We want to enter robot running events and sell the same machine to university teams and race organisers: a battery-powered humanoid that runs on two legs on public roads. It should pass for an adult runner, about 1.8 m tall, with a head and swinging arms. It carries nothing and needs no working hands. The goal is a half-marathon at about 8 km/h, following a pacer who wears a radio beacon. Plan on 48 V and 1,200 W average draw, and 40 minutes (0.67 h) of running per battery. The crew must be able to change the battery at the roadside without tools in about two minutes. Mass target is 54 kg, ready to run.

It'll see summer tarmac, air up to 35 °C, dust and spray from wet roads. Between runs it hangs switched off from our wheeled hoist on two straps, and a limp limb mustn't tear its own cables. A handler has to be able to cut the motors by hand and from a distance, and they must stay off until someone deliberately restarts them. Worn soles should be replaceable between races from any town's shops.

We'll build 30 a year. Parts and assembly should come in under €45,000 each, so watch anything that needs its own tooling, and anything we'd buy in many different versions. We have the usual prototype and small-series shop: welding, 3D printing in several materials, sheet metal, CNC turning and milling, a paint booth and an electronics bench. Our suppliers do castings, forgings, plastic and rubber moulding, composites, extrusions, gears, heat treatment, plating and circuit boards.

**Design reasoning**

**What one running step asks**

My mass sum comes to about 62 kg, over the 54 kg target, so I size everything for 62. I assume a running stance of 2.5 body weights: 2.5 × 62 × 9.81 = 1,520 N on one foot.

At 8 km/h the foot passes under the body at 2.2 m/s. With 0.74 m from hip pitch axis to road, that is 3 rad/s in stance. The swing is much faster, so I ask for 16 rad/s at hip pitch and knee.

Each leg needs three hip axes, a knee and two ankle axes. Each arm needs two shoulder axes and an elbow to swing like a runner's. That makes 18. Waist, neck and wrists stay fixed.

**Keeping weight off the lower leg**

| Choice | Option | What settles it |
|---|---|---|
| Knee | Drive on the knee axis | 2.0 kg of motor, gears and bearing, 300 mm below the hip: 0.18 kg m² to swing |
| | **Drive 138 mm below the hip, with a rod** | 0.04 kg m² |
| Ankle | Pitch drive on its axis | 152 N m needs the largest drive: 2.0 kg at 640 mm, 0.82 kg m², plus a roll drive |
| | **Two small drives in the calf, with rods** | They share the pitch load; 0.64 kg each at 410 and 493 mm, 0.26 kg m² |
| Hip roll | Leg overhung from the drive | 1,520 N × 86.5 mm = 131 N m tilts the output bearing |
| | **Second bearing in front** | It takes 1,520 × 86.5 / 161.5 = 814 N and removes that tilt |
| Sole | Own moulded sole | A mould, and spares only from us |
| | **Size 45 running shoe** | Sold everywhere, no tooling |

**Eighteen joints from four drives**

Thirty robots need 540 drives. Complete bought drives would add a supplier's margin 540 times, and 18 special ones would scatter the orders. The cost aim therefore leads to four sizes with one layout: bought frameless motor, two-stage planetary set and crossed roller bearing in our own turned housing. The largest is 132 mm across and reaches 96 mm behind its mounting face.

Available torque is motor peak × ratio × 0.95.

| Axis | Need, N m | Drive can give, N m | Peak allowed, N m |
|---|---|---|---|
| Hip roll | 1,520 × 0.112 = 170 | 14.4 × 22 × 0.95 = 301 | 180 |
| Hip yaw | to be tested | 5.1 × 20 × 0.95 = 97 | 95 |
| Hip pitch | about 100 at push-off, estimated | 301 | 300 |
| Knee | 1,520 × 0.34 × sin 20° = 177 | 301 | 300 |
| Ankle pitch | 1,520 × 0.10 = 152 | 2 × 4.1 × 32 × 0.95 = 249 | 170 |
| Ankle roll | 1,520 × 0.055 = 84 | same two drives, opposed | 100 |
| Shoulder pitch | arm held level: 2.35 × 9.81 × 0.3 = 7 | 125 | 50 |
| Shoulder roll, elbow | up to 7 | 1.95 × 25 × 0.95 = 46 | 35 |

Standing on one forefoot takes 62 × 9.81 × 0.10 = 61 N m, inside the ankle's continuous 85.

Hip roll's 180 is only 6% above a need that rests on my assumed 2.5 body weights. The stance force has to be measured before release; if it is higher, the limit must go up and the hip's strength be worked out for it.

**The knee rod and its dead point**

Crank and lever are both 40 mm, so the knee turns one to one with its drive. The lever leans 22° forward when the leg is straight. A polyurethane buffer stops it there, 22° before lever and rod line up.

The controller limits the rod to 12 kN. With the leg straight the effective arm is 40 × cos 68° = 15 mm, which leaves 180 N m. The full 300 is available from 17° to 119° of bend.

The rod is bowed 8 mm to clear the knee pin. Its 14 × 12 mm waist sees 12,000/168 + 12,000 × 8/392 = 316 MPa, so it is 42CrMo4, to be ordered quenched and tempered (yield about 750 MPa). Its fatigue life, at the eyes too, is still to be worked out. Both eyes run on full needle bearings. At the lever these run directly on a case-hardened stud.

**Materials and processes at 30 a year**

Castings or forgings would need patterns or dies for left and right parts used 30 times a year. I cut the structure from plate and bar, and print the body covers.

| Pieces | Material | Process and what it asks |
|---|---|---|
| Pelvis plates, cradles, thighs, shanks, feet, arm links | 7075-T6 | Milled; rounded inside corners, pockets open to a face |
| Pelvis cheeks, deck | 7075-T6 | Laser-cut flat plate; the deck is then drilled, reamed and tapped |
| Torso sides | 6061-T6 | Milled |
| Tray, torso top | 6061-T6 | Laser-cut, drilled, tapped |
| Drive housings, shields, flanges | 7075-T6 | Turned; housing bores step up toward the rear |
| Knee rod, knee pin, ankle cross | 42CrMo4 | Milled or turned, blackened |
| Knee rod stud | 16MnCr5 | Turned, case-hardened, ground |
| Body covers, head, battery case, shoe fillers | PA12 | Sintered from powder, no mould |
| Forearm tubes and plugs | 6061-T6 | Sawn tube, turned plugs |
| Hand balls | EPDM | Pressed in one simple mould |

**Battery, heat and water**

A 13S4P pack gives 48 V × 20 Ah = 960 Wh. Forty minutes take 1,200 × 0.67 = 804 Wh. A half-marathon lasts 2.6 h, hence four packs. The pack slides out backward on two rails after one thumb screw and a spring latch are released. Its power contacts mate without load, because shorter signal contacts wake it last.

The large drives' covers have fins. The ankle drives sit in heat paste in the shank, which is ribbed. The pack has its own fan. Lip seals, O-rings, sealed socket hoods and greased plugs keep dust and spray out of the drives.

**Cables on a limp robot**

Supply and CAN pass from drive to drive, with bundles tied or plugged in on both sides of the joints they cross. Hip roll, hip yaw and shoulder pitch would otherwise hang on their cables. Pairs of 8 mm steel pins stop them at 30°, 47° and 95° either way. Two M10 swivel eyes on the torso top take the hoist straps.

A stop button on the back and a radio contact are in series. Either one opens the motor contactor at once. A self-holding relay keeps it open until the main switch is turned to start.

**Building and servicing it**

Drives are built first, mainly from the rear of each housing. Roll drives, cradles and yaw drives go on the rear pelvis plate, then the front plate. The torso cage is pinned on top and the pelvis cheeks follow. Complete legs are screwed to the hip brackets, then flanks and arms are fitted. Harnesses go in before chest, back and collar close the torso. Head, battery and shoes come last. A stator is held by two set screws, so it comes out for repair.

**Check against the brief**

- Height about 1.8 m: met, 918 + 792 + 100 = 1,810 mm in shoes.
- Passing for an adult runner: head and swinging arms are in the model; whether the whole looks the part is yours to judge.
- Mass 54 kg: **missed**. Head and neck 0.6, torso 7.3, battery 4.6, pelvis 7.1, limbs 2 × 20.65 and wire 0.75 make an estimated 61.7 kg. Can you race it at that weight? If not, 7.7 kg must come out of pelvis and limbs, at the cost of more milling and new strength sums.
- 48 V: met, 13 cells in series give 48 V nominal.
- 40 minutes: met on paper at 1,200 W, using 84% of the pack; the draw is to be tested.
- 8 km/h and following the beacon: to be tested.
- Battery change without tools: met, the thumb screw and the latch are worked by hand. Two minutes: to be tested, with the robot hung on the hoist first, as it can't stand without power.
- 35 °C, dust and spray: to be tested. The torso has open fan grilles. Water could short the power board, the pack's own board or the cells' joints, so all three are coated, with the cells' vents left free, and the plugs are greased. The power board is coated on your electronics bench, and the pack is ordered coated. The coating may hold heat in.
- Hoist: met, the robot's 610 N hang on two eyes rated at 400 kg each, and on six M4 screws between torso top and sides, about 100 N each on average. The eyes sit 20 mm inside the screws, so the top can pry on the sides' outer edges: 305 × 24/4 = 1,830 N a side. Even on one screw that is 1,830/8.78 = 208 MPa, against 640 for class 8.8. Limp limbs: to be tested; hip pitch, ankles, shoulder roll and elbow have no end stops, and the knee has one only at its straight end. The pins are meant for a limp swing or a drive's peak torque, not a powered run into them at top speed. Cables cross hip pitch, knee and shoulder roll, but no angle draws them taut. The ties on either side come at most 54 + 75 = 129 mm apart at hip pitch, 130 with their sideways offset, on 136 mm of harness, and 66 + 96 = 162 mm at the knee, on 186. At shoulder roll, socket and tie come at most 32 + 32 = 64 mm apart, 68 with their offset, on 115. Past the joints' ranges a harness could still be pinched, so the test on the hoist must look for that.
- Motor stop and deliberate restart: provided for in the circuit, to be tested. Stopping without a fall: **missed**. There are no brakes, so a stopped robot falls unless it is held. A stop must therefore first have the controller lower it to the ground, and a time relay then open the contactor in any case. How the stop reaches the controller, how the robot gets down from a run and how long the relay waits have to be worked out. The motors would stay live for that delay, which has to be tested, and with a failed controller the robot would still fall, so bystanders must be kept clear.
- Soles from a shop: met, size 45 shoes.
- €45,000: not costed; parts and assembly must be priced and added up before release. Four drive sizes, bought motors and gears, bought shoes and almost no moulds serve it.

Two limits remain. Knee torque falls to 180 to 190 N m at the ends of its range. Each leg is held to 33 A rms and 75 A peak, which covers a running stride by estimate but not all its drives at rated torque and top speed together.

The model below has neither the lowering stop nor a lighter pelvis and limbs. That stop, the stance force still to be measured, the open sums and your answer on the weight hold up its release.

design.py (build123d, millimetres) builds the pieces and their assembly, and ends with product, the parts list, where each made piece names the folder of its shop programs. Its other words: bodies: what moves as one, the first standing still; joins: how the copies of a body hold; joints: a tree, each at 0 in the pose drawn; stops: copies that meet at the end of a range; loops: pins that close a linkage; couples: gears, screws, belts and cables; order: each copy with the way it comes from, and how far; show: about six seconds of the product at work; yearly: how many are made in a year; spec: the ratings, loads, sizes and flows of such a product; drives: what moves each axis; tools: tool points with their payload; balances: it walks, flies, swims or balances; harnesses: wires and cables with their ends, holds and runs, cut to length; tolerances: datums, sizes and fits that matter, by piece. Part 1 of 4:

FILE: design.py
"""Running humanoid, 1.8 m, 18 axes. It faces -x, its left side is -y; limbs are drawn as left ones."""
import functools
import math
from bisect import bisect
from collections import defaultdict
from contextlib import contextmanager
from dataclasses import dataclass, replace
from itertools import accumulate

from build123d import *


PITCH = {2: 0.4, 2.5: 0.45, 3: 0.5, 4: 0.7, 5: 0.8, 6: 1, 8: 1.25, 10: 1.5, 12: 1.75}
CLEARANCE = {2: 2.4, 2.5: 2.9, 3: 3.4, 4: 4.5, 5: 5.5, 6: 6.6, 8: 9}
COUNTERBORE = {3: 6.5, 4: 8, 5: 9.5, 6: 11}
BEARINGS = {"MR106": (6, 10, 3), "6800": (10, 19, 5), "6801": (12, 21, 5), "6901": (12, 24, 6), "6002": (15, 32, 9), "6005": (25, 47, 12)}
SLIP, DOWEL_PLAY, BOND = 0.04, 0.05, 0.06  # play
SNUG, PRESS, PIN_FIT, TIGHT = 0.01, 0.02, 0.03, 0.04  # interference; snug rings are also clamped or lightly loaded; the pin fit is for h6 pins
LEAD_IN = 0.4
FRONT, BACK, OUT, IN, UP, DOWN = (-1, 0, 0), (1, 0, 0), (0, -1, 0), (0, 1, 0), (0, 0, 1), (0, 0, -1)


def facing(at, way, x=None):
    """A place whose z points the given way."""
    return Plane(at, x_dir=x, z_dir=way).location


def polar(radius, degrees):
    return radius * math.cos(math.radians(degrees)), radius * math.sin(math.radians(degrees))


def circle_of(count, across, z, way, start):
    return [facing((*polar(across / 2, start + 360 * k / count), z), way) for k in range(count)]


@dataclass
class Bolts:
    """Screws at places on a joint face, z toward their heads; grip is what lies under a head."""
    d: float
    length: float
    grip: float
    places: list
    kind: str = "ISO4762"

    def at(self, place):
        return replace(self, places=[place * p for p in self.places])


# ---------------------------------------------------------------- drives
BOARD, BOARD_ROOM = 1.6, 3.5  # driver board, and the room between it and the windings
SPINDLE, SPINDLE_WAY, SPINDLE_SEAT = 4, 4.6, 7  # brings the output angle back to the board; it bottoms in the flange
MAGNET_SLEEVE, BEARING_RELIEF = 8, (9.2, 0.5)  # the sleeve centres the magnet on the spindle and runs in a bearing in the rotor shaft
GROOVE_LIP, BOARD_PLAY = (1, 0.2), 0.2  # the inner wall of the O-ring's groove: its width, and its gap under the board
CORD = 1.5  # of the O-ring, which takes up the scatter of the board's thickness
RING_MAGNET, MAGNET_GAP = (14, 24, 2), 2.5  # its ten poles cancel on the axis, where the output's magnet is read
PHASE_PIN, PHASE_ANGLES = 1.8, (140, 180, 220)
CLAMP_GAP = 0.2  # flange and carrier squeeze the output bearing's inner ring, ring gear and housing its outer ring, and not each other
STATOR_SCREW = (3, 4)  # two set screws key the stator, which slides in on heat paste and comes out for service
BRIDGE_X, BRIDGE_PITCH, TRANSISTOR, HEAT_PAD = -24, 25, 2.3, (10, 72, 1.2)  # the large board's transistors stand in a row under a bar of the cover
FINS, FIN_PITCH, FIN_GROOVE = (-30, 20, 20), 8, (4.5, 4)  # the large cover's patch of fins: from, to, half length; a groove's width and depth
MINI_FIT = 4.2  # pitch of a Molex Mini-Fit Jr. socket
SOCKET_BODY = {"Mini-Fit": (12.8, 11.8, 23), "Micro-Fit": (9.9, 8.5, 15)}  # Molex 5569 and 43045 headers: long, high, and the room from the mouth to behind the pins
HOOD_WALL, HOOD_ROOF, HOOD_LAP, HOOD_PLAY = 1.6, 2, 2.5, 0.2  # the hood laps over the sockets' backs; sealant fills its play


@dataclass(frozen=True)
class Drive:
    """One size of joint drive. z = 0 is its mounting face, the output points to +z, the sockets to +x."""
    name: str
    drum: float
    rim: tuple  # across, long
    pilot: tuple  # across, high
    lip: float
    plate: float  # thickness of the wall that it is screwed to
    roller: tuple  # crossed roller bearing: bore, outside, width
    seal: tuple  # bore, outside, width
    spigot: float  # of the flange, in the bearing
    nub: float  # the flange's pilot
    gear: tuple  # ring gear: across, nose, long, root circle
    ratio: int
    sun: tuple  # across, flats of its hexagon shank
    shield: float
    bearing: str
    motor: tuple  # stator, air gap, rotor bore, stack, end turns
    cover: tuple  # high, wall, side walls of its socket hood
    socket: tuple  # of supply and bus: Molex family, pins in a row
    mount: tuple  # screws: count, circle, thread, length, grip
    output: tuple
    tie: tuple
    lid: tuple
    dowel: tuple  # two pins through the flange key the link to the carrier: across, long, circle, play in the link

    face = property(lambda s: s.plate + 1)
    z_gear = property(lambda s: -s.lip - s.roller[2])
    z_step = property(lambda s: s.z_gear - s.gear[1])
    z_shield = property(lambda s: s.z_step - s.gear[2])
    z_hub = property(lambda s: s.z_shield - 2 * BEARINGS[s.bearing][2])
    z_stack = property(lambda s: s.z_shield - s.shield - s.tie[2] - 0.5 - s.motor[4])
    z_tail = property(lambda s: s.z_stack - s.motor[3])
    z_board = property(lambda s: s.z_tail - s.motor[4] - BOARD_ROOM)
    z_magnet = property(lambda s: s.z_board + MAGNET_GAP)
    z_rear = property(lambda s: s.z_board - BOARD)
    z_back = property(lambda s: s.z_rear - s.cover[0])
    z_flange = property(lambda s: -s.lip - s.spigot)
    z_seal = property(lambda s: s.pilot[1] - 0.5 - s.seal[2])
    z_dowel = property(lambda s: (s.face + s.z_flange - s.dowel[1]) / 2)
    sun_seat = property(lambda s: (s.z_shield - CLAMP_GAP - SUN_SHANK - 0.5, s.z_shield - CLAMP_GAP))
    lip_bore = property(lambda s: min(s.seal[1], s.roller[1] - 3))
    dowels = property(lambda s: circle_of(2, s.dowel[2], s.z_dowel, UP, 0))
    gear_pins = property(lambda s: circle_of(2, s.tie[1], s.z_step, UP, 90 / s.mount[0]))
    o_ring = property(lambda s: s.motor[0] + 2 * GROOVE_LIP[0])
    z_groove = property(lambda s: s.z_board + 0.8 * CORD)
    recess = property(lambda s: s.o_ring + 2 * CORD + 1)
    board = property(lambda s: s.recess - BOARD_PLAY)
    spindle = property(lambda s: s.z_flange + SPINDLE_SEAT - s.z_magnet - RING_MAGNET[2])
    phases = property(lambda s: [polar((s.motor[0] + s.motor[1]) / 4, a) for a in PHASE_ANGLES])
    mount_bolts = property(lambda s: Bolts(*s.mount[2:], circle_of(*s.mount[:2], 0, UP, 180 / s.mount[0])))
    output_bolts = property(lambda s: Bolts(*s.output[2:], circle_of(*s.output[:2], s.face, UP, 180 / s.output[0])))
    tie_bolts = property(lambda s: Bolts(*s.tie[2:], s.gear[2] + s.shield, circle_of(*s.tie[:2], s.z_step, DOWN, 0)))
    lid_bolts = property(lambda s: Bolts(*s.lid[2:], circle_of(*s.lid[:2], s.z_rear, DOWN, 180 / s.lid[0])))
    stator_bolts = property(lambda s: [Bolts(*STATOR_SCREW, 0, [Rot(0, 0, a) * facing((s.drum / 2, 0, (s.z_stack + s.z_tail) / 2), BACK)], "ISO4026") for a in (-90, 90)])


LARGE = Drive("Large", drum=121, rim=(132, 10), pilot=(86, 3), lip=3, plate=9, roller=(60, 90, 13), seal=(70, 78, 5), spigot=5, nub=26,
              gear=(112, 2, 23, 88), ratio=22, sun=(19, 9), shield=4, bearing="6002", motor=(115, 84, 72, 20, 3), cover=(13, 1.5, 2.6), socket=("Mini-Fit", 7),
              mount=(8, 106, 5, 12, 3.8), output=(8, 46, 6, 30, 4.8), tie=(8, 101, 5, 35), lid=(4, 126.5, 3, 8, 3), dowel=(5, 28, 50, DOWEL_PLAY))
MEDIUM = Drive("Medium", drum=99, rim=(110, 9), pilot=(78, 3), lip=3, plate=8, roller=(50, 80, 13), seal=(60, 72, 5), spigot=4, nub=20,
               gear=(92, 1.5, 16, 72), ratio=20, sun=(15, 7), shield=3.5, bearing="6901", motor=(94, 66, 56, 12, 2.5), cover=(13, 1.5, HOOD_WALL), socket=("Mini-Fit", 3),
               mount=(8, 90, 4, 10, 3.8), output=(6, 38, 6, 30, 5), tie=(8, 86, 3, 25), lid=(3, 105, 2.5, 8, 3.5), dowel=(5, 28, 40, DOWEL_PLAY))
SLIM = Drive("Slim", drum=74, rim=(84, 7), pilot=(54, 3), lip=2.5, plate=6, roller=(30, 55, 10), seal=(37, 47, 4), spigot=3, nub=10,
             gear=(67, 1.5, 16, 52), ratio=32, sun=(12, 7), shield=3, bearing="6901", motor=(70, 48, 39, 18, 2), cover=(7.5, 1.2, HOOD_WALL), socket=("Mini-Fit", 3),
             mount=(8, 65, 4, 10, 2.5), output=(4, 22, 5, 30, 8), tie=(8, 61, 3, 25), lid=(3, 80, 2, 6, 2.5), dowel=(5, 28, 22, 0))
SMALL = Drive("Small", drum=64, rim=(74, 7), pilot=(50, 3), lip=3, plate=6, roller=(35, 46, 5), seal=(40, 47, 4), spigot=2, nub=14,
              gear=(58, 3, 12, 45), ratio=25, sun=(12, 6), shield=3, bearing="6800", motor=(60, 42, 34, 11, 2), cover=(7.5, 1.2, HOOD_WALL), socket=("Micro-Fit", 2),
              mount=(8, 58, 3, 8, 2.8), output=(6, 26, 4, 20, 3), tie=(8, 52, 2.5, 20), lid=(3, 70, 2, 6, 2.5), dowel=(3, 18, 28, DOWEL_PLAY))
NUB_HIGH, CARRIER_PLATE, SUN_SHANK, FLANGE_HOLLOW = 2.5, 4.5, 8, (11, 35, 14)
TRUNNION_WALL, TRUNNION_SKIRT = (1.8, 3.6), (77, 3)  # how far the cover's end stands out, and its wall; the skirt that centres it on the rim

# ---------------------------------------------------------------- skeleton; the origin of the trunk lies between the hip roll axes
HIP_Y, HIP_DROP, THIGH, SHANK, SOLE = 112, 152, 300, 340, 90
SHOULDER_X, SHOULDER_Y, SHOULDER_Z, UPPER_ARM, FOREARM = -22, 245, 500, 280, 350
NECK_X = -40
POSE = {"left": dict(hip=-13.5, knee=19, ankle=23, shoulder=15, elbow=86), "right": dict(hip=51.5, knee=70, ankle=8, shoulder=-27, elbow=100)}
RANGE = dict(roll=(-25, 25), yaw=(-40, 40), hip=(-35, 90), knee=(0, 135), ankle=(-50, 30), tilt=(-20, 20), shoulder=(-90, 90), lift=(-10, 90), elbow=(0, 130))  # kept by the controller
STOP_PIN = (8, 18)  # pairs of them stop a limp hip roll, hip yaw or shoulder pitch a few degrees past its range, before a harness is taut
TRUNK_Z = 836.6

# ---------------------------------------------------------------- pelvis
PELVIS_FRONT, PELVIS_REAR, PELVIS_HALF, PELVIS_SIDE, PELVIS_ARCH = (-78, -69), (68, 77), 148, 4, 56
DECK, DECK_NOSE, DECK_TAIL = (170, 178), -130, 96
ROLL_DRIVE = facing((PELVIS_REAR[1], -HIP_Y, 0), FRONT, IN)
DECK_BOLTS = Bolts(5, 16, 8, [facing((sum(x) / 2, y, DECK[0]), UP) for x, ys in ((PELVIS_FRONT, (-115, -40, 40, 115)), (PELVIS_REAR, (-138, -116, 116, 138))) for y in ys])
DECK_DOWEL, DECK_PLAY, DIAMOND_LAND = (5, 16), 0.1, 1  # a round and a diamond pin locate a plate; the front plate has two diamond pins and is centred by the cradles
ROLL_BOSS = (56, 4)  # round the front bearings of the roll axes
ROLL_STOPS = [facing((PELVIS_REAR[1] - STOP_PIN[1], y - HIP_Y, z), BACK) for y, z in (polar(LARGE.mount[1] / 2, a) for a in (45, 135))]  # between the drive's screws
PELVIS_DOWELS = [facing((sum(x) / 2, s * y, DECK[1]), DOWN, BACK) for x, y in ((PELVIS_FRONT, 78), (PELVIS_REAR, 127)) for s in (-1, 1)]
CHEEK_HOLES = [(sum(PELVIS_FRONT) / 2, z) for z in (-12, 70, 150)] + [(sum(PELVIS_REAR) / 2, z) for z in (80, 145)]
CHEEK_COMBS, COMB = [(-58, 96), (14, 128), (14, 98)], (4.5, 14, 8)  # groups of three slots: width, length, pitch
CHEEK_BOLTS = [Bolts(4, 12, PELVIS_SIDE, [facing((x, s * PELVIS_HALF, z), (0, s, 0)) for x, z in CHEEK_HOLES]) for s in (-1, 1)]

# ---------------------------------------------------------------- leg
ROD_PIVOT = (16, 37, 12, 13)  # the knee rod's stud: journal, its length, thread, its length
STUD_HEAD, STUD_KEY, STUD_UNDERCUT = (25, 4), (8, 6), (15.5, 1)
CRADLE_FRONT, CRADLE_REAR, CRADLE_FLOOR, CRADLE_HALF = (-68, -56), (56, 67), (-68, -60), 52
YAW_DRIVE = facing((0, 0, CRADLE_FLOOR[1]), DOWN, IN)
ROLL_OUTPUT = Pos(0, HIP_Y, 0) * ROLL_DRIVE
CRADLE_BOLTS, CRADLE_WAY = replace(LARGE.output_bolts, grip=5.5), 12  # the screws, their key and the counterbore go in through the front ear
YAW_OUTPUT = Pos(0, 0, HIP_DROP) * YAW_DRIVE
ROLL_LUG, YAW_STOP_X, YAW_STOP_DEEP = (10, 56), 59, 8  # half width and height of the cradle's lug between the roll stops; the yaw stops stand under its ears
YAW_STOPS = [facing((s * YAW_STOP_X, 0, CRADLE_FLOOR[0] + YAW_STOP_DEEP - STOP_PIN[1]), UP) for s in (-1, 1)]
THIGH_HALF, THIGH_INNER, THIGH_WALL, THIGH_RIM, THIGH_EDGE, WEB = 38, 40, 3, 4, 2, (-3, 6)
HIP_R, DRUM_R, KNEE_R, KNEE_DRIVE_DROP = 66, 70, 34, 138
EAR_R, EAR, HIP_ARM, HIP_RIB = 36, 15, 14, (8, 7)  # the hip bracket: its radius, the thickness of ear and arm; width and height of the ribs along its edges
PITCH_DRIVE = facing((0, LARGE.plate - THIGH_HALF, 0), OUT, DOWN)
KNEE_DRIVE = facing((0, WEB[0], -KNEE_DRIVE_DROP), IN, BACK)
WEB_BOLTS = Bolts(5, 12, 3.8, [facing((s * x, WEB[0], z), IN) for x, z in ((58, -60), (41, -195)) for s in (-1, 1)])
SHELL_HOLES = [(-62, -98), (62, -98), (-62, -152), (62, -152), (29, -206), (12, -218)]
SHELL_BOLTS = Bolts(4, 35, 27.5, [facing((x, WEB[1], z), IN) for x, z in SHELL_HOLES])
SHELL_VENTS = (6, 46, -120)  # a half circle of holes: across, its radius, the height of its centre
THIGH_DOWEL, THIGH_DOWELS = (5, 20), [(-50, -76), (50, -76)]
KNEE_LEVER, KNEE_LEAN, KNEE_HALF, KNEE_CAP = 40, 22, 18, (50, 3)  # the lever leans forward of the thigh when the leg is straight
TAPER, KNEE_HUB, HUB_R = (20, 42, 15, 12), (-32, KNEE_HALF), 27  # two 32004 back to back: bore, outside, width, the cup's width; the hub's ends
ROD_THICK, ROD_PLAY, ROD_EYE, ROD_HALF, ROD_BOW = 12, 0.2, 15, 7, 8  # the bow clears the knee pin
ROD_NEEDLES = (16, 22, 12)  # HN1612 drawn cups, full of needles, which run on hardened h6 journals
ROD_SIDE = KNEE_HALF + ROD_THICK + 2 * ROD_PLAY
LEVER_EYE, CLEVIS_EAR, CRANK_PIN = 15, 5.6, (16, 28)
BUFFER, BUFFER_PIN, BUFFER_PIN_Y = (10, 18, 36), (10, 65), -30  # the lever meets it when the leg is straight, well before the linkage's dead point
BUFFER_AT = tuple(map(sum, zip((0, -THIGH), polar(KNEE_LEVER, 90 + KNEE_LEAN), polar(LEVER_EYE + BUFFER[1] / 2, 42))))
KNEE_BOLTS = Bolts(4, 12, KNEE_CAP[1], [facing((x, THIGH_INNER, 0), IN) for x in (-5, 5)], "ISO7380")
KNEE_SLOT = (40, 10, 1)  # in the cap, round the screws' heads
SHANK_HALF, CALF_X, CALF_Z, CALF_R, CALF_FACE = 16, -12, (-110, -193), 41, 34
CALF_CUP = SLIM.drum + 0.2  # heat paste fills the play, so that the whole shank cools the ankle motors
CALF_RIBS, CALF_RIB, RIB_ROOT = range(-214, -60, 18), (2.4, 6.5), 22  # cooling ribs down the calf: heights; radii of tip and hollow; x of the deepest hollow
RIB_TIPS = (40, 32, -120)  # x of the tips, and the height above which they are low, to clear the thigh in a squat
CALF_DRIVES = [Pos(CALF_X, 0, CALF_Z[0]) * Rot(0, 45, 0) * facing((0, -CALF_FACE, 0), OUT, BACK), facing((CALF_X, CALF_FACE, CALF_Z[1]), IN, BACK)]
ANKLE_LEVER, ANKLE_RISE, ANKLE_R, FORK_DEEP, ROLL_DROP = 44, 10, 12, 40, 16  # the roll pin passes under the pitch pin, so that both can be driven out
CROSS, CROSS_PLAY, THRUST_WASHER = (34, 20, 20), 0.2, (10.2, 20, 1.5)  # the play at each washer takes up the scatter of cross, washers and fork
ANKLE_NEEDLES, PITCH_PIN, ROLL_PIN = (10, 14, 10), (10, 36), (10, 60)  # two HN1010 drawn cups on each hardened h6 pin; the washers close their ends
ROD_END, ROD_BALL = (24, 6.5, 12.5, 36, 16), (8, 18, 10.5, 18)  # M8 rod end: eye, its width, shank, reach, thread; bore, ball, neck, length of its sleeve
ANKLE_ROD, ROD_THREAD, ROD_GAP, LOCK_NUT = 11, (8, 20), 7, (13, 4)  # a lock nut sets each rod end's length and turn
ANKLE_CRANK, ANKLE_SLOT, ANKLE_EARS, ANKLE_EYE, ANKLE_PIN = 8, ROD_BALL[3] + 0.2, (12, 5), 9, 35
ANKLE_BOLTS, ANKLE_CLOCK = replace(SLIM.output_bolts, length=25, grip=4), 25  # the heads are sunk, and their circle is turned so that the rod passes between two of them
ANKLE_SCALLOP = (40, polar(30, 75), 3)  # in the crank's hub, for rod and lock nut at the top of the stroke: across, centre, deep
FOOT_PLATE, FOOT_LUG = (-60, -55), 9  # inside the shoe
FOOT_HORN, HORN_R, HORN_CREST, HORN_BOLT = 37.5, 10, (24, 6), (8, 110, 6, 11)  # the horn's bar lies above the shoe's quarters; half length and rise of its crest
HORN_AT, HORN_WASHER, HORN_NUT = polar(ANKLE_LEVER, 180 - ANKLE_RISE), (6.4, 12, 1.6), (10, 5.2, 7)
TOE_END, HEEL_START, HEEL_TOP, FILLER_WALL = -56, 46, -18, 2.5
TOE_BOLTS, HEEL_BOLTS = (Bolts(4, 12, 7.2, [facing((x, s * y, FOOT_PLATE[1]), UP) for s in (-1, 1)]) for x, y in ((-120, 20), (72, 16)))
ROD_TOP_Y, ROD_FOOT_Y = CALF_FACE + SLIM.face + ANKLE_EARS[0] + ANKLE_SLOT / 2, FOOT_HORN + ROD_BALL[3] / 2
ROD_LENGTHS = [round(math.hypot(CALF_X, SHANK + z, ROD_TOP_Y - ROD_FOOT_Y) - 2 * (ROD_END[3] + ROD_GAP), 1) for z in CALF_Z]
# x, sole, top, half width
SHOE_ROWS = [(-196, -60, -44, 12), (-188, -67, -37, 26), (-172, -74, -32, 39), (-140, -84, -26, 51), (-100, -SOLE, -16, 55), (-60, -94, -6, 52),
             (0, -97, -3, 48), (60, -100, 6, 49), (96, -97, 12, 42), (113, -89, -2, 29), (122, -78, -28, 13)]
SHOE_FULL = 3.4
# The shoe's inside above the insole: a last of EU size 45, 296 x 100
LAST_ROWS = [(-186, -66, -43, 16), (-172, -72, -37, 33), (-140, -80, -31, 46), (-100, -86, -21, 50), (-60, -90, -11, 47), (0, -92, -9, 41), (60, -96, 0, 37),
             (96, -92, 4, 29), (110, -82, -14, 12)]

# ---------------------------------------------------------------- torso
WALL, SEAM = 2.5, 0.3
SIDE_Y, SIDE_X, TOP = (128, 136), (-88, 44), (566, 574)  # the cage
SIDE_WINDOWS = ((198, 304), (320, 446))
SIDE_SKIN, CABLE_WINDOW = 2, (-70, -30, 232)  # under the arch the windows are only pockets, but for a way for the leg's harness: from x, to x, top
SIDE_HOLES = [(-58, 290), (-58, 268), (-40, 290), (-22, 290), (18, 290), (18, 268), (18, 246), (18, 224)]
TRAY, TRAY_TOP = (-6, 0), 440
SHOULDER_DRIVE = facing((SHOULDER_X, SLIM.plate - SIDE_Y[1], SHOULDER_Z), OUT, FRONT)
SHOULDER_HUB, SHOULDER_STOP, STOP_LEVER = 28, 95, 32  # the shoulder bracket's half width; the angle and the lever at which its sides meet the stops
SHOULDER_STOPS = [Pos(SHOULDER_X, 0, SHOULDER_Z) * Rot(0, s * SHOULDER_STOP, 0) * facing((STOP_LEVER, -SIDE_Y[0] - STOP_PIN[1], -s * (SHOULDER_HUB + STOP_PIN[0] / 2)), IN) for s in (-1, 1)]
SIDE_MID = sum(SIDE_Y) / 2
FOOT_BOLTS = Bolts(5, 16, 8, [facing((x, s * SIDE_MID, DECK[1]), DOWN) for x in (-56, -10, 36) for s in (-1, 1)])
SIDE_DOWELS = [facing((x, s * SIDE_MID, DECK[0]), UP, IN) for x in (-40, 20) for s in (-1, 1)]
TOP_BOLTS = Bolts(4, 16, 8, [facing((x, s * SIDE_MID, TOP[0]), UP) for x in (-52, -8, 12) for s in (-1, 1)])
TRAY_BOLTS = [Bolts(3, 16, 8, [facing((sum(TRAY) / 2, s * SIDE_Y[0], z), (0, s, 0)) for z in (200, 312, 430)]) for s in (-1, 1)]
NECK_D, NECK_FOOT, NECK_TOP, NECK_RING = 46, (72, 5), 676, (68, 639, 652)
NECK_BOLTS = Bolts(5, 12, NECK_FOOT[1], circle_of(4, 59, TOP[1], UP, 45)).at(Pos(NECK_X, 0, 0))
EYE_AT, EYE_WELL = (14, 112), 56  # the tether is tied in a well in each shoulder
EYE, EYE_BOLT, EYE_WASHER, EYE_NUT = (25, 8.5, 28, 47), (10, 25), (10.5, 20, 2), (16, 8.4, 11.4)  # swivel eye: hole, ring's section, foot, height
# z, front, back, half width
TORSO_ROWS = [(116, -149, 100, 146), (195, -160, 105, 150), (288, -169, 110, 154), (365, -174, 116, 161), (452, -176, 120, 168), (513, -173, 116, 169),
              (560, -156, 103, 163), (596, -131, 81, 144), (616, -109, 53, 117), (631, -90, 20, 74), (638, -80, 0, 42)]
BIB_ROWS = [(440, -182, 114, 167), (462, -187, 109, 168), (482, -191, 103, 169), (513, -187, 102, 169), (560, -164, 95, 163), (596, -133, 79, 145)]
TORSO_FULL, HEM, YOKE, PANEL_Y, ARMHOLE = 2.6, 186, 590, 114, 68
# half width, z, radius
CHEST_EDGE = [(54, 124, 30), (66, 235, 200), (92, 310, 200), (131, 392, 150), (133, 510, 200), (PANEL_Y, YOKE, 0)]
BIB_EDGE = [(44, 458, 22), (84, 545, 80), (74, YOKE + 5, 0)]
BIB_TAB, ARMHOLE_LIP = (18, 436, 464, -179), 140  # the tab's half width, foot, top and face; the armhole's edge is turned in as far as this
ARCH = [(-116, HEM - 20, 0), (-110, 308, 42), (44, 312, 48), (64, HEM - 20, 0)]
FLANK_BOLTS = Bolts(3, 10, 4, [facing((x, -SIDE_Y[1], z), OUT) for x, z in ((-80, 335), (36, 335), (36, 425))])
CHEST_BOLTS = Bolts(3, 10, 4, [facing((x, s * y, z), FRONT) for x, y, z in ((DECK_NOSE, 30, sum(DECK) / 2), (SIDE_X[0], 100, sum(TOP) / 2)) for s in (-1, 1)])
RAIL_X, RAIL_Y, RAIL_TOP = (6, 70), 106, 202
BACK_BOLTS = Bolts(3, 10, 4, [facing((x, s * y, z), BACK) for x, y, z in ((RAIL_X[1], 98, 195), (SIDE_X[1], 80, sum(TOP) / 2)) for s in (-1, 1)])
COLLAR_BOLTS = Bolts(3, 10, 4, [facing((-8, s * 70, TOP[1]), UP) for s in (-1, 1)])
RAIL_BOLTS = Bolts(4, 12, 5, [facing((x, -98, DECK[1]), UP) for x in (24, 52)])
CHEST_NEST, BACK_NEST, FLANK_NEST = Rot(0, 36, 0), Rot(0, -38, 0), Rot(-38, 0, 0)  # long covers lie aslant in the printer
PACK_X, PACK_HALF, PACK_TOP, PACK_RIB, PACK_LID, PACK_PLAY = (0, 92), 83, 396, 6, 8, 0.6
CELL, CELL_PITCH, PLUG, PLUG_Z, PLUG_FLOAT = (21, 70), 22, (60, 14), 300, 1.2
PACK_SCREWS = Bolts(2.9, 13, 4, [facing((PACK_X[1], s * 77, z), BACK) for z in (189, 390) for s in (-1, 1)], "TAPPING")
LATCH_X, SOCKET_DEEP, CONTACT, CONTACT_PITCH, PACK_PAD = 86, 18, (6, 16), 12, (120, 10, 1.5)
CONTACT_YS = [CONTACT_PITCH * (k - 1.5) for k in range(4)]
SIGNAL, SIGNAL_PITCH, SIGNAL_AT = (1.5, 14), 3, (-CONTACT_PITCH, PLUG_Z - 5)  # wake loop and CAN; they are shorter, so that the power contacts mate and part dead
SIGNALS = [(SIGNAL_AT[0] + SIGNAL_PITCH * (k - 1.5), SIGNAL_AT[1]) for k in range(4)]
PAD_ZS, PLENUM, AIR_WAY = (192, 387), 5, 10  # the air space before and behind the cells, and the holes between them
PACK_VENTS, PACK_SLOT = ((range(16, 71, 9), 210, 258), (range(52, 71, 9), 286, 368)), 6  # behind the tray's windows: y, from z, to z
PACK_FAN, PACK_FAN_Z, PACK_FAN_PORT = (80, 15), 325, (92, -64, 356)
PACK_FAN_PLACE = facing((PACK_X[1] - PACK_PAD[2], 0, PACK_FAN_Z), BACK, IN)
PACK_FAN_BOLTS = Bolts(3, 20, PACK_FAN[1], [Pos(x, y) for x in (-35.75, 35.75) for y in (-35.75, 35.75)])
PACK_LEAD, CLAMP_Z, CLAMP_BOSS, CLAMP_SCREW, CLAMP_INSERT = 2, 242, (20, 4), (5, 110), 8  # a thumb screw through the pack draws it against the tray
HANDLE, HANDLE_PLATE = (102, 56, 6), (116, 28, 2)  # folding handle, low so that the pack doesn't cock in its rails: width, reach, wire
HANDLE_PLACE = facing((PACK_X[1] + PACK_LID, 0, DECK[1] + 35), BACK, IN)
HANDLE_SCREWS = Bolts(2.9, 9.5, HANDLE_PLATE[2], [Pos(x, y) for x in (-24, 24) for y in (-8, 8)], "TAPPING")
POWER_BOARD, POWER_Z, POWER_STAND = (200, 84), 234, 8
POWER_HOLES = [(x, y) for x in (-95, 0, 95) for y in (-37, 37)]
POWER_SOCKETS = {"left battery": (12, -26), "right battery": (-12, -26), "computer": (30, 33), "sensor": (-31, -35), "radio": (-34, 34), "stop": (-54, 34),
                 "left fan": (90, 2), "right fan": (-90, 2), "left leg": (75, -31), "right leg": (-75, -31), "left hip": (49, -31), "right hip": (-49, -31),
                 "left arm": (76, 22), "right arm": (-76, 22), "switch": (54, 34), "pack": (12.5, 35)}
BRANCHES = {"leg": (5, 40), "hip": (3, 25), "arm": (2, 5)}  # pairs of supply contacts in its socket, and its fuse
POWER_PLACE = facing((TRAY[0] - POWER_STAND, 0, POWER_Z), FRONT, OUT)
COMPUTER, COMPUTER_Z, COMPUTER_PORT = (116, 108, 46), 382, (-42, -38)
COMPUTER_BOLTS = Bolts(4, 12, 6, [facing((TRAY[0], y, COMPUTER_Z + z), BACK) for y in (-37.5, 37.5) for z in (-37.5, 37.5)], "ISO10642")  # VESA 75
SOCKET_BOLTS = Bolts(3, 10, 5, [facing((TRAY[0], y, PLUG_Z), FRONT) for y in (-39, 39)])
FAN, FAN_AT = (50, 15), (94, 408)
FAN_BOLTS = Bolts(3, 20, FAN[1], [Pos(s * 20, s * 20, 0) for s in (-1, 1)])
FAN_PLACES = [facing((TRAY[0], s * FAN_AT[0], FAN_AT[1]), FRONT, DOWN) for s in (-1, 1)]
MODULE, GH_DEEP = (36, 40, 16), 3.5  # inertial sensor and radio, and the depth of a JST GH socket
MODULE_BOLTS = Bolts(3, 10, 4, [Pos(0, s * 25, 0) for s in (-1, 1)])
IMU_PLACE, RADIO_PLACE = facing((-106, 0, DECK[1]), UP, BACK), Pos(-94, 0, 600) * Rot(0, -40, 0) * Rot(0, 0, 180)  # the radio's aerial faces its window
RADIO_SCREWS = replace(MODULE_BOLTS, d=2.9, length=13, kind="TAPPING")
RADIO_BOLTS = Bolts(3, 10, 4, [facing((SIDE_X[0] + 5, s * 36, TOP[1]), UP) for s in (-1, 1)])
STOP_PLACE, SWITCH_PLACE, STOP_DEEP = facing((108, 0, 505), BACK, UP), facing((104, -52, 505), BACK, UP), 28  # stop button and main switch

# ---------------------------------------------------------------- head
# z, front, back, half width
HEAD_ROWS = [(655, -150, -40, 38), (675, -160, -24, 46), (717, -178, -5, 57), (775, -190, 7, 65), (821, -194, 10, 68), (848, -185, 9, 66),
             (880, -162, 2, 58), (900, -136, -16, 46), (912, -112, -38, 30), (918, -86, -62, 10)]
HEAD_FULL, HEAD_WALL, TEMPLE_Z, TEMPLE_R, TEMPLE_Y, TEMPLE_BOSS = 2.8, 4, 710, 21, (40, 58), (12, 1.5)
# x, z, radius
HEAD_WINDOW = [(-142, 700, 6), (-143, 826, 58), (-20, 856, 20), (-24, 752, 50), (-72, 712, 30)]
HEAD_THROAT = [(-175, 640, 0), (-175, 663, 0), (-140, 663, 8), (-134, 686, 6), (-30, 688, 30), (20, 735, 0), (20, 640, 0)]
# x, z and radius at the inner y, and how far the corner spreads in x and z toward the outer y
HEAD_RIM = [(-147, 640, 0, -22, 0), (-142, 702, 100, -22, 0), (-149, 794, 120, -22, 0), (-142, 846, 63, -22, 22), (-43, 885, 30, 11, 33), (-21, 870, 6, 27, 16),
            (-34, 840, 0, 0, 0), (-130, 760, 0, 0, 0), (-132, 640, 0, 0, 0)]
HEAD_RIM_Y = (15, 70)
TEMPLE_SCREWS = [Bolts(2.9, 16, 7, [facing((NECK_X, s * TEMPLE_Y[0], TEMPLE_Z + z), (0, s, 0)) for z in (-10, 10)], "TAPPING") for s in (-1, 1)]
HEAD_BOLTS = Bolts(4, 16, 8, [facing((NECK_X, y, NECK_TOP), UP) for y in (-12, 12)])

# ---------------------------------------------------------------- arm
FORK_HALF, FORK_EAR, FORK_BAR, ARM_HALF, ARM_WEB, ELBOW_BAR = 34, 7, (42, 51), 24, 12, 30
LIFT_DRIVE = facing((FORK_HALF - SMALL.face, 0, 0), BACK, IN)
SHOULDER_OUTPUT = Pos(-SHOULDER_X, SHOULDER_Y, -SHOULDER_Z) * SHOULDER_DRIVE
SHOULDER_BOLTS = replace(SLIM.output_bolts, grip=9)
ELBOW_DRIVE = facing((0, -ARM_HALF, 0), OUT, BACK)
EAR_BOLTS = [Bolts(4, 12, 2.8, [facing((s * FORK_HALF, y, -sum(FORK_BAR) / 2), (s, 0, 0)) for y in (-16, 0, 16)]) for s in (-1, 1)]
ELBOW_BOLTS = Bolts(4, 12, 3.6, [facing((x, -ARM_HALF, sum(FORK_BAR) / 2), OUT) for x in (-22, 0, 22)], "ISO7380")
ARM_DOWEL = (4, 12)  # the drive ear and the elbow plate are pinned; the bearing ear finds its place on the trunnion
EAR_DOWELS = [facing((FORK_HALF + ARM_DOWEL[1] / 2, y, -sum(FORK_BAR) / 2), FRONT) for y in (-8, 8)]
ELBOW_DOWELS = [facing((x, -ARM_HALF - ARM_DOWEL[1] / 2, sum(FORK_BAR) / 2), IN) for x in (-13, 13)]
WRIST_WALL, TUBE, TUBE_COLLAR, PLUG_DEEP, BALL, PEG = (60, 68), (30, 1.5), 8, 20, 60, (16, 36)
BALL_FLAT = 26  # from the ball's centre to the face that lies on the plug
TUBE_LENGTH = FOREARM - BALL_FLAT - 2 - WRIST_WALL[1] - TUBE_COLLAR
TUBE_BOLTS = Bolts(4, 16, 8, [facing((x, 0, -WRIST_WALL[1]), UP) for x in (-8, 8)])
TIE_MOUNT, GROMMET, ARM_WAY = (15, 10, 6), (4, 16, 8), 56  # the arm's wires leave the cage ahead of the shoulder axis


# ================================================================ features
def contour(runs):
    """A face bounded by arcs (start, middle, end) or sharp corners, joined by straight lines."""
    with BuildSketch() as sketch:
        with BuildLine():
            for (a, m, b), (c, _, _) in zip(runs, runs[1:] + runs[:1]):
                if (b - a).length > 1e-4:
                    ThreePointArc(a, m, b)
                if (c - b).length > 1e-4:
                    Line(b, c)
        make_face()
    return sketch.sketch


def outline(points):
    """A polygon of (u, v, corner radius)."""
    runs = []
    for before, (u, v, r), after in zip(points[-1:] + points[:-1], points, points[1:] + points[:1]):
        p = Vector(u, v)
        a, b = (Vector(*before[:2]) - p).normalized(), (Vector(*after[:2]) - p).normalized()
        half = math.acos(max(-1, a.dot(b))) / 2
        runs.append((p + a * (r / math.tan(half)), p + (a + b).normalized() * (r / math.sin(half) - r), p + b * (r / math.tan(half))) if r else (p, p, p))
    return contour(runs)


def belt(circles):
    """The outline of a belt laid anticlockwise round circles (u, v, radius); a negative radius is hollow."""
    leaves = [math.atan2(b[1] - a[1], b[0] - a[0]) - math.acos((a[2] - b[2]) / math.dist(a[:2], b[:2])) for a, b in zip(circles, circles[1:] + circles[:1])]
    runs = []
    for (u, v, r), start, end in zip(circles, leaves[-1:] + leaves[:-1], leaves):
        sweep = (end - start) % math.tau if r > 0 else -((start - end) % math.tau)
        runs.append(tuple(Vector(u + r * math.cos(start + sweep * k), v + r * math.sin(start + sweep * k)) for k in (0, 0.5, 1)))
    return contour(runs)


def both(half):
    """Points of one half, and their mirror images about u = 0."""
    return half + [(-u, v, r) for u, v, r in half[::-1] if u]


def window(u0, u1, v0, v1, r=0):
    return outline([(u0, v0, r), (u1, v0, r), (u1, v1, r), (u0, v1, r)])


def discs(across, *centres):
    with BuildSketch() as sketch:
        with Locations(*(centres or [(0, 0)])):
            Circle(across / 2)
    return sketch.sketch


def hexagon(flats):
    with BuildSketch() as sketch:
        RegularPolygon(flats / 2, 6, major_radius=False)
    return sketch.sketch


def pad(sketch, axis, start, end, mode=Mode.ADD):
    """Extrudes a sketch along X (drawn in y, z), Y (in x, z) or Z (in x, y) from start to end."""
    plane, way = {"X": (Plane.YZ, Vector(BACK)), "Y": (Plane.XZ, Vector(IN)), "Z": (Plane.XY, Vector(UP))}[axis]
    extrude(Pos(way * min(start, end)) * (plane * sketch), abs(end - start), dir=way, mode=mode)


def pocket(sketch, axis, start=-1000, end=1000):
    pad(sketch, axis, start, end, Mode.SUBTRACT)


def trim(sketch, axis, start=-1000, end=1000):
    pad(sketch, axis, start, end, Mode.INTERSECT)


def turned(steps, mode=Mode.ADD):
    """Revolves a profile of (diameter, z) or (diameter, z, chamfer) about Z."""
    corners, points = [Vector(s[0] / 2, s[1]) for s in steps], []
    for k, (p, step) in enumerate(zip(corners, steps)):
        beside = (corners[k - 1], corners[(k + 1) % len(steps)])
        points += [p + (q - p).normalized() * step[2] for q in beside] if len(step) > 2 else [p]
    revolve(Plane.XZ * contour([(p, p, p) for p in points]), Axis.Z, mode=mode)


def ring(bore, outside, start, end):
    turned([(bore, start), (outside, start), (outside, end), (bore, end)])


def rounds(places, across, start, end, mode=Mode.SUBTRACT):
    """A hole or a boss from start to end along the z of each place."""
    with Locations(*[p * Pos(0, 0, (start + end) / 2) for p in places]):
        Cylinder(across / 2, abs(end - start), mode=mode)


def clear(bolts, thick=None, closer=0):
    """Clearance holes, counterbored where the wall is thicker than the grip."""
    d = bolts.d if bolts.d in CLEARANCE else round(bolts.d)
    rounds(bolts.places, CLEARANCE[d], 0, bolts.grip)
    if thick:
        rounds(bolts.places, COUNTERBORE[d] - closer, bolts.grip, thick)


def tap(bolts, through=None):
    """Tapped holes: through a wall, or blind with room past the screw's tip and under the tap."""
    pitch = PITCH[bolts.d]
    deep = through or math.ceil(2 * (bolts.length - bolts.grip + 1.6 * pitch)) / 2
    rounds(bolts.places, bolts.d, 0, -deep)
    if not through:
        rounds(bolts.places, bolts.d - pitch, -deep, -deep - 2 * pitch)


def lead_in(place, across):
    """Chamfers the mouth of a bore that runs from the place along its z."""
    with Locations(place):
        Cone(across / 2 + LEAD_IN, across / 2, LEAD_IN, align=(Align.CENTER, Align.CENTER, Align.MIN), mode=Mode.SUBTRACT)


def dowel_holes(places, dowel, tight, play=DOWEL_PLAY):
    """Reamed through for a press fit, or blind with play."""
    rounds(places, dowel[0] - PRESS if tight else dowel[0] + play, -1, dowel[1] + 0.5)


def stop_seats(places, deep):
    """Reamed for stop pins that are pressed in this deep."""
    dowel_holes(places, STOP_PIN, tight=True)
    for place in places:
        lead_in(place * Pos(0, 0, STOP_PIN[1] - deep), STOP_PIN[0] - PRESS)


def drive_seat(drive, place):
    """Pilot bore and bolt circle for a drive's housing."""
    rounds([place], drive.pilot[0], 0, drive.plate)
    lead_in(place, drive.pilot[0])
    clear(drive.mount_bolts.at(place), drive.plate, 0.5 * (drive is SMALL))


def drive_hub(drive, place, thick, bolts=None):
    """Pilot bore, bolt circle and dowel holes for a drive's output flange: blind where the dowels have play, else reamed through for a press fit."""
    bolts, (across, long, _, play), start = bolts or drive.output_bolts, drive.dowel, drive.face - drive.z_dowel
    rounds([place * p for p in drive.dowels], across + (play or -PRESS), start, long + 0.5 if play else start + thick)
    rounds([place], drive.nub, drive.face, drive.face + thick)
    lead_in(place * Pos(0, 0, drive.face), drive.nub)
    clear(bolts.at(place), thick if thick > bolts.grip else None, 0.5 * (drive is SLIM))


def section(x, low, high, half, full):
    """A rounded outline across X; full is 2 for an ellipse and more for a squarer one."""
    mid, edges = (low + high) / 2, []
    for rise in (high - mid, low - mid):
        turns = [k * math.pi / 400 for k in range(401)]
        fine = [Vector(x, half * math.copysign(abs(math.cos(t)) ** (2 / full), math.cos(t)), mid + rise * round(math.sin(t), 9) ** (2 / full)) for t in turns]
        run = [0, *accumulate((b - a).length for a, b in zip(fine, fine[1:]))]
        spots = [(bisect(run, s := run[-1] * k / 12) - 1, s) for k in range(1, 12)]
        points = [fine[0], *(fine[i] + (fine[i + 1] - fine[i]) * ((s - run[i]) / (run[i + 1] - run[i])) for i, s in spots), fine[-1]]
        ways = [Vector(0, 0, math.copysign(run[-1] / 12, way * rise)) for way in (1, -1)]
        edges.append(Edge.make_spline(points, ways, parameters=list(range(13)), scale=False))
    return Wire(edges)


def even(rows, count=26):
    """Rows at even steps, on curves that pass through the given ones and never overshoot them."""
    steps = [math.hypot(b[0] - a[0], max(abs(v - u) for u, v in zip(a[1:], b[1:]))) for a, b in zip(rows, rows[1:])]
    rates = [[(v - u) / h for u, v in zip(a, b)] for a, b, h in zip(rows, rows[1:], steps)]
    slopes = [rates[0], *([2 * p * q / (p + q) if p * q > 0 else 0 for p, q in zip(a, b)] for a, b in zip(rates, rates[1:])), rates[-1]]
    out = []
    for i in range(count):
        s, k = i * sum(steps) / (count - 1), 0
        while k < len(steps) - 1 and s > steps[k]:
            s, k = s - steps[k], k + 1
        t, h = s / steps[k], steps[k]
        out.append([(1 + 2 * t) * (1 - t) ** 2 * a + t * (1 - t) ** 2 * h * p + t * t * (3 - 2 * t) * b + t * t * (t - 1) * h * q
                    for a, b, p, q in zip(rows[k], rows[k + 1], slopes[k], slopes[k + 1])])
    return out


UPRIGHT = Plane((0, 0, 0), x_dir=UP, z_dir=BACK)


def sculpt(rows, full, wall=0, at=UPRIGHT):
    """A smooth solid through rows (along, low, high, half width); with a wall, the room inside it, closed at the last row."""
    if wall:
        pairs = zip(rows[:1] + rows[:-1], rows, rows[1:] + rows[-1:])
        inset = [(r[0], *(r[i] + way * wall * math.hypot(1, (b[i] - a[i]) / (b[0] - a[0])) for i, way in ((1, 1), (2, -1), (3, -1)))) for a, r, b in pairs]
        share = wall / (rows[-1][0] - rows[-2][0])
        rows = [(rows[0][0] - 1, *inset[0][1:]), *inset[1:-1], [b + (a - b) * share for a, b in zip(*inset[-2:])]]
    return Solid.make_loft([at * section(*r, full) for r in even(rows)])


def other_hand(piece):
    with BuildPart() as part:
        add(piece)
        mirror(about=Plane.XZ, mode=Mode.REPLACE)
    return part.part


def nested(piece, nest):
    with BuildPart() as part:
        add(nest * piece)
    return part.part


# ================================================================ drives, each piece in four sizes
def make_housing(d):
    """A cup whose bores step up toward the rear: seal, output bearing, ring gear, stator, and the board over the O-ring's groove."""
    rim, lip, step = d.z_rear + d.rim[1], d.z_board + GROOVE_LIP[1], d.z_step + CLAMP_GAP
    with BuildPart() as part:
        turned([(d.seal[1], d.pilot[1], LEAD_IN), (d.pilot[0] - SLIP, d.pilot[1], LEAD_IN), (d.pilot[0] - SLIP, 0), (d.drum, 0, LEAD_IN), (d.drum, rim),
                (d.rim[0] - SLIP, rim, 1), (d.rim[0] - SLIP, d.z_rear, LEAD_IN), (d.recess, d.z_rear), (d.recess, d.z_groove), (d.o_ring, d.z_groove), (d.o_ring, lip),
                (d.motor[0] + SLIP, lip, 0.3), (d.motor[0] + SLIP, d.z_stack),
                (d.gear[0], d.z_stack, 0.3), (d.gear[0], step), (d.roller[1] - SNUG, step, LEAD_IN), (d.roller[1] - SNUG, -d.lip), (d.lip_bore, -d.lip),
                *[(d.lip_bore, d.z_seal), (d.seal[1], d.z_seal)] * (d.lip_bore < d.seal[1])])
        for bolts in (d.mount_bolts, d.tie_bolts, d.lid_bolts):
            tap(bolts)
        for bolts in d.stator_bolts:
            tap(bolts, bolts.length)
        rounds(d.gear_pins, d.tie[2] + 2 * DOWEL_PLAY, 0, 2 * d.tie[2] + 0.5)  # the bore centres the ring gear; retaining compound beds its lugs and pins
    return part.part


def make_shield(d):
    """Closes the gear chamber and carries both rotor bearings."""
    seat, rear, end = BEARINGS[d.bearing][1], d.z_shield - d.shield, d.z_hub - 1.5
    with BuildPart() as part:
        turned([(seat - SNUG, d.z_shield, LEAD_IN), (d.gear[0] - SLIP, d.z_shield, LEAD_IN), (d.gear[0] - SLIP, rear), (seat + 6, rear),
                (seat + 6, end, LEAD_IN), (seat - 3, end), (seat - 3, d.z_hub), (seat - SNUG, d.z_hub)])
        clear(d.tie_bolts)
    return part.part


def make_rotor_shaft(d):
    """A hollow shaft with a disc for the magnet rotor. The sun's hexagon slides into its nose, so that the journal doesn't swell under the bearings."""
    journal, seat, web, rear = BEARINGS[d.bearing][0], d.motor[2] - BOND, d.z_tail + 4, d.z_magnet + RING_MAGNET[2]
    bore, nose, steady, floor, (relief, deeper) = d.sun[1] + 0.2, d.sun_seat[1], BEARINGS["MR106"][1] - SNUG, d.z_magnet + MAGNET_SLEEVE, BEARING_RELIEF
    with BuildPart() as part:
        turned([(bore, nose, 0.7), (journal + SNUG, nose, 0.3), (journal + SNUG, d.z_hub), (journal + 2.5, d.z_hub), (journal + 2.5, web),
                (seat, web, LEAD_IN), (seat, d.z_tail), (d.motor[2] + 3, d.z_tail), (d.motor[2] + 3, rear), (RING_MAGNET[0] - BOND, rear),
                (RING_MAGNET[0] - BOND, rear - 1.5, 0.3), (steady, rear - 1.5, 0.3), (steady, floor), (relief, floor),
                *[(relief, floor + deeper), (bore, floor + deeper)] * (bore < relief)])
        pocket(hexagon(d.sun[1]), "Z", *d.sun_seat)
        if d in (LARGE, MEDIUM):
            rounds(circle_of(6, d.motor[2] / 2 + 11, 0, UP, 0), d.motor[2] // 4 - 2, web, rear)
    return part.part


def make_flange(d):
    top, seat = d.face + NUB_HIGH, d.z_flange + SPINDLE_SEAT
    with BuildPart() as part:
        turned([(0, top), (d.nub - SLIP, top, LEAD_IN), (d.nub - SLIP, d.face), (d.seal[0], d.face, LEAD_IN), (d.seal[0], -d.lip, 0.3), (d.roller[0] + SNUG, -d.lip),
                (d.roller[0] + SNUG, d.z_flange, 0.3), (SPINDLE + 0.05, d.z_flange), (SPINDLE + 0.05, seat), (0, seat)])
        rounds(d.output_bolts.places, CLEARANCE[d.output[2]], 0, d.z_flange - d.face)
        rounds(d.dowels, d.dowel[0] - PRESS, 0, d.dowel[1])
        if d is LARGE:
            pocket(discs(FLANGE_HOLLOW[1]) - discs(FLANGE_HOLLOW[0]), "Z", d.z_flange, d.z_flange + FLANGE_HOLLOW[2])
    return part.part


def heat_bar():
    return window(BRIDGE_X - HEAT_PAD[0] / 2, BRIDGE_X + HEAT_PAD[0] / 2, -HEAT_PAD[1] / 2, HEAT_PAD[1] / 2, 1)


def make_heat_pad():
    """As squeezed between transistors and cover."""
    with BuildPart() as part:
        pad(heat_bar(), "Z", 0, -HEAT_PAD[2])
    return part.part

def make_cover(d, trunnion=False):
    """Presses the driver board on its O-ring. The socket hood fills its notch; the screws stand in scallops. The large one is the heat sink of its transistors."""
    wall, room, edge, scallop = d.cover[1], d.recess - 5, d.rim[0] / 2, d.lid[2] + 0.6
    profile = [(0, d.z_back), (d.rim[0], d.z_back, wall), (d.rim[0], d.z_rear, LEAD_IN), (room, d.z_rear), (room, d.z_back + wall), (0, d.z_back + wall)]
    if trunnion:
        journal, shoulder, back, (skirt, long) = BEARINGS["6801"][0], d.face - 2 * FORK_HALF - 2, d.z_back - TRUNNION_WALL[0], TRUNNION_SKIRT
        profile = [(0, shoulder - 5), (journal - SLIP / 2, shoulder - 5, LEAD_IN), (journal - SLIP / 2, shoulder), (journal + 2.5, shoulder), (journal + 2.5, back), (skirt, back, wall),
                   (skirt, d.z_rear + long), (d.rim[0], d.z_rear + long, 0.3), (d.rim[0], d.z_rear), (room, d.z_rear), (room, back + TRUNNION_WALL[1]), (0, back + TRUNNION_WALL[1])]
    with BuildPart() as part:
        turned(profile)
        if d is LARGE:
            (x0, x1, half), (groove, sunk) = FINS, FIN_GROOVE
            side = [(x1 + 2, half + groove, 4), (BRIDGE_X + 18, half + groove, 8), (BRIDGE_X + 8, HEAT_PAD[1] / 2 + 2, 4), (x0 - groove, HEAT_PAD[1] / 2 + 2, 8)]
            pad(outline(side + [(x, -y, r) for x, y, r in side[::-1]]), "Z", d.z_back, d.z_back + wall + sunk)
            pad(heat_bar(), "Z", d.z_back, d.z_rear - TRANSISTOR - HEAT_PAD[2])
            for x in range(x0, x1, FIN_PITCH):
                pocket(belt([(x, -half, groove / 2), (x, half, groove / 2)]), "Z", d.z_back, d.z_back + sunk)
        pocket(hood_outline(d, edge + 10, HOOD_PLAY / 2), "Z")
        for k in range(d.lid[0]):
            pocket(Rot(0, 0, (k + 0.5) * 360 / d.lid[0]) * belt([(d.lid[1] / 2, 0, scallop), (edge + 5, 0, scallop)]), "Z", end=d.z_rear - d.lid[4])
        clear(d.lid_bolts)
    return part.part


def hood_outline(d, end, more=0):
    aside, half, mouth = socket_sizes(d)
    rear, side, corner = mouth - SOCKET_BODY[d.socket[0]][2] - more, aside + half + HOOD_PLAY + d.cover[2] + more, 2.5 + more
    return outline([(rear, -side, corner), (end, -side, 0), (end, side, 0), (rear, side, corner)])


def make_socket_hood(d):
    """Shuts the cover's notch and roofs the sockets' pins, so that only mouths and catches lie outside. z = 0 lies on the board."""
    (aside, half, mouth), (long, high, reach) = socket_sizes(d), SOCKET_BODY[d.socket[0]]
    bay, roof, back = half + HOOD_PLAY, high + HOOD_PLAY, mouth - long
    with BuildPart() as part:
        pad(hood_outline(d, mouth), "Z", 0, roof + HOOD_ROOF)
        pocket(window(0, mouth - reach + HOOD_WALL, -aside - bay, aside + bay), "Z", 0, d.cover[0] - 2.5)
        for y in (-aside, aside):
            pocket(window(mouth - reach + HOOD_WALL, mouth, y - bay, y + bay), "Z", 0, roof)
            pocket(window(back + HOOD_LAP, mouth, y - bay, y + bay), "Z")
    return part.part


def make_socket_blank(d):
    """Shuts the hood's bay over the spare socket of the last drive on a bus. Its origin lies on the board, under the socket's mouth."""
    half, (long, high, _) = socket_sizes(d)[1] + HOOD_PLAY / 2, SOCKET_BODY[d.socket[0]]
    with BuildPart() as part:
        pad(window(0, HOOD_WALL, -half - 0.8, half + 0.8), "Z", 0, high + HOOD_PLAY + HOOD_ROOF)
        pad(window(HOOD_LAP + HOOD_PLAY - long, 0, -half, half), "Z", high + HOOD_PLAY, high + HOOD_PLAY + HOOD_ROOF)
    return part.part


def make_magnet_sleeve():
    bore, outside = SPINDLE + 0.05, BEARINGS["MR106"][0] - SLIP / 2
    with BuildPart() as part:
        turned([(bore, 0), (outside, 0, 0.3), (outside, MAGNET_SLEEVE, 0.3), (bore, MAGNET_SLEEVE, 0.3)])
    return part.part


def make_spindle(d):
    with BuildPart() as part:
        pad(discs(SPINDLE), "Z", 0, d.spindle)
    return part.part


def make_driver_board(d):
    with BuildPart() as part:
        pad(discs(d.board), "Z", 0, BOARD)
        pocket(discs(PHASE_PIN + 0.2, *d.phases), "Z")
        pegs = [(1.75, 0)] if d is SMALL else [(4.05, s * (d.socket[1] - 1) * MINI_FIT / 2) for s in (-1, 1)]  # of a Micro-Fit or Mini-Fit header
        pocket(discs(3, *[(x + u, y + v) for x, y in socket_places(d) for u, v in pegs]), "Z")
    return part.part


def socket_sizes(d):
    """The two bus sockets stand side by side at the board's edge: how far aside, their half width, and the x of their mouths."""
    pins = d.socket[1] * MINI_FIT / 2
    aside, half = (6, 5) if d is SMALL else (pins + 1.9, pins + 0.6)
    return aside, half, round(math.sqrt((d.board / 2) ** 2 - (aside + half) ** 2), 1)


def socket_places(d):
    """The middles of their footprints."""
    aside, _, mouth = socket_sizes(d)
    return [(mouth - (6.3 if d is SMALL else 10.6), s * aside) for s in (-1, 1)]


def make_stator(d):
    """Laminations with two locating pockets, potted end turns and three phase pins."""
    outside, gap, _, _, turns = d.motor
    with BuildPart() as part:
        ring(gap + 0.5, outside, d.z_stack, d.z_tail)
        ring(gap + 3, outside - 5, d.z_stack + turns, d.z_tail - turns)
        pad(discs(PHASE_PIN, *d.phases), "Z", d.z_tail, d.z_rear - 1)
        for bolts in d.stator_bolts:
            rounds(bolts.places, bolts.d + 0.1, 0, -bolts.length)
    return part.part


def make_rotor(d):
    with BuildPart() as part:
        ring(d.motor[2], d.motor[1] - 0.5, d.z_stack, d.z_tail)
    return part.part


def make_ring_gear(d):
    """A thin rim with a lug for each screw and pin. Its nose is the presser flange of the output bearing."""
    outside, nose, root, hole, lug = d.gear[0] - SLIP, d.lip_bore - 1, d.gear[3], BEARINGS[d.bearing][1] - 3, d.tie[2]
    rim = discs(round(1.08 * root))
    for k in range(d.tie[0]):
        keyed = [(*polar(outside, 90 / d.mount[0]), 0.7 * lug)] * (2 * k % d.tie[0] == 0)
        rim += Rot(0, 0, 360 * k / d.tie[0]) * belt([(0, 0, lug), (outside, 0, lug), *keyed])
    with BuildPart() as part:
        turned([(nose, d.z_gear), (d.roller[1] - 0.2, d.z_gear), (d.roller[1] - 0.2, d.z_step), (outside, d.z_step, 0.5), (outside, d.z_shield),
                (hole, d.z_shield), (hole, d.z_shield + 1), (root, d.z_shield + 1), (root, d.z_step - 1), (nose, d.z_step - 1)])
        pocket(discs(outside + 1) - rim, "Z", d.z_shield, d.z_step)
        rounds(d.gear_pins, d.tie[2], 0, 2 * d.tie[2], Mode.ADD)
        clear(d.tie_bolts)
    return part.part


def make_carrier(d):
    """Output carrier with a hollow hub, and both rows of planets on hollow pins; their teeth are not drawn"""
    plate, end = d.z_gear - CARRIER_PLATE, d.z_shield + 1.5
    split, orbit, planet = end + round((plate - end) / 3), (d.gear[3] + d.sun[0]) / 2, (d.gear[3] - d.sun[0]) / 2 - 0.6
    with BuildPart() as part:
        turned([(SPINDLE_WAY, d.z_flange - CLAMP_GAP), (d.roller[0], d.z_flange - CLAMP_GAP), (d.roller[0], d.z_gear), (d.seal[0], d.z_gear), (d.seal[0], plate - 1), (SPINDLE_WAY, plate - 1)])
        rounds(circle_of(4, orbit, 0, UP, 0), planet, plate - 1, split + 1.5, Mode.ADD)
        ring(SPINDLE_WAY, d.seal[0], split + 1.5, split)
        rounds(circle_of(3, orbit, 0, UP, 0), planet, split, end, Mode.ADD)
        rounds(circle_of(4, orbit, 0, UP, 0), round(0.6 * planet), plate - 1, split)
        rounds(circle_of(3, orbit, 0, UP, 0), round(0.6 * planet), split, end)
        pocket(discs(d.output[1] - 2 * d.output[2]), "Z", plate + 1, 0)
        rounds(d.output_bolts.places, d.output[2], 0, plate - d.face)
        rounds(d.dowels, d.dowel[0] + DOWEL_PLAY, -0.5, d.dowel[1])
    return part.part


def make_sun(d):
    """Its teeth are not drawn"""
    top = d.z_shield + 1 + round((d.z_gear - CARRIER_PLATE - d.z_shield - 1.5) / 3)
    with BuildPart() as part:
        ring(SPINDLE_WAY, d.sun[0], top, d.z_shield)
        pad(hexagon(d.sun[1] - SLIP) - discs(SPINDLE_WAY), "Z", d.z_shield, d.z_shield - SUN_SHANK)
    return part.part


def make_roller_ring(d, outer):
    """One ring of the crossed roller bearing, with its vee."""
    bore, outside, wide = d.roller
    race, back = (bore + outside) / 2 + (0.1 if outer else -0.1), outside if outer else bore
    with BuildPart() as part:
        turned([(back, 0, 0.3), (race, 0), (race, wide / 4), (race + wide / 2, wide / 2), (race, wide * 3 / 4), (race, wide), (back, wide, 0.3)])
    return part.part


# ================================================================ pelvis
def make_pelvis_rear():
    """Carries both roll drives."""
    with BuildPart() as part:
        pad(belt(both([(24, PELVIS_ARCH - 20, -20), (HIP_Y, 0, 62), (PELVIS_HALF + 12, 62, -12), (PELVIS_HALF - 1, DECK[0] - 1, 1)])), "X", *PELVIS_REAR)
        for s in (-1, 1):
            hip = Pos(0, (s + 1) * HIP_Y, 0)
            drive_seat(LARGE, hip * ROLL_DRIVE)
            stop_seats([hip * p for p in ROLL_STOPS], PELVIS_REAR[1] - PELVIS_REAR[0])
            pocket(outline([(s * 34, 76, 9), (s * 128, 76, 9), (s * 128, 148, 9), (s * 92, 148, 9)]), "X")
        pocket(outline([(0, 62, 9), (76, 156, 9), (-76, 156, 9)]), "X")
        for bolts in (DECK_BOLTS, *CHEEK_BOLTS):
            tap(bolts)
        dowel_holes(PELVIS_DOWELS, DECK_DOWEL, tight=False, play=DECK_PLAY)
    return part.part


def make_pelvis_front():
    """Its two ears hold the front bearings of the roll axes."""
    _, seat, wide = BEARINGS["6005"]
    with BuildPart() as part:
        pad(outline(both([(50, 96, 20), (89, -30, 22), (PELVIS_HALF, -30, 6), (PELVIS_HALF, DECK[0], 1)])), "X", *PELVIS_FRONT)
        pocket(window(-56, 56, 110, 152, 9), "X")
        for s in (-1, 1):
            pocket(outline([(s * 88, 30, 9), (s * 130, 30, 9), (s * 130, 152, 9), (s * 70, 152, 9), (s * 70, 90, 9)]), "X")
            pad(discs(ROLL_BOSS[0], (s * HIP_Y, 0)), "X", PELVIS_FRONT[0] - ROLL_BOSS[1], PELVIS_FRONT[0])
            place = facing((PELVIS_FRONT[1], s * HIP_Y, 0), FRONT)
            rounds([place], seat - PRESS, 0, wide)
            rounds([place], seat - 4, 0, 2 * wide)
            lead_in(place, seat - PRESS)
        for bolts in (DECK_BOLTS, *CHEEK_BOLTS):
            tap(bolts)
        dowel_holes(PELVIS_DOWELS, DECK_DOWEL, tight=False, play=DECK_PLAY)
    return part.part
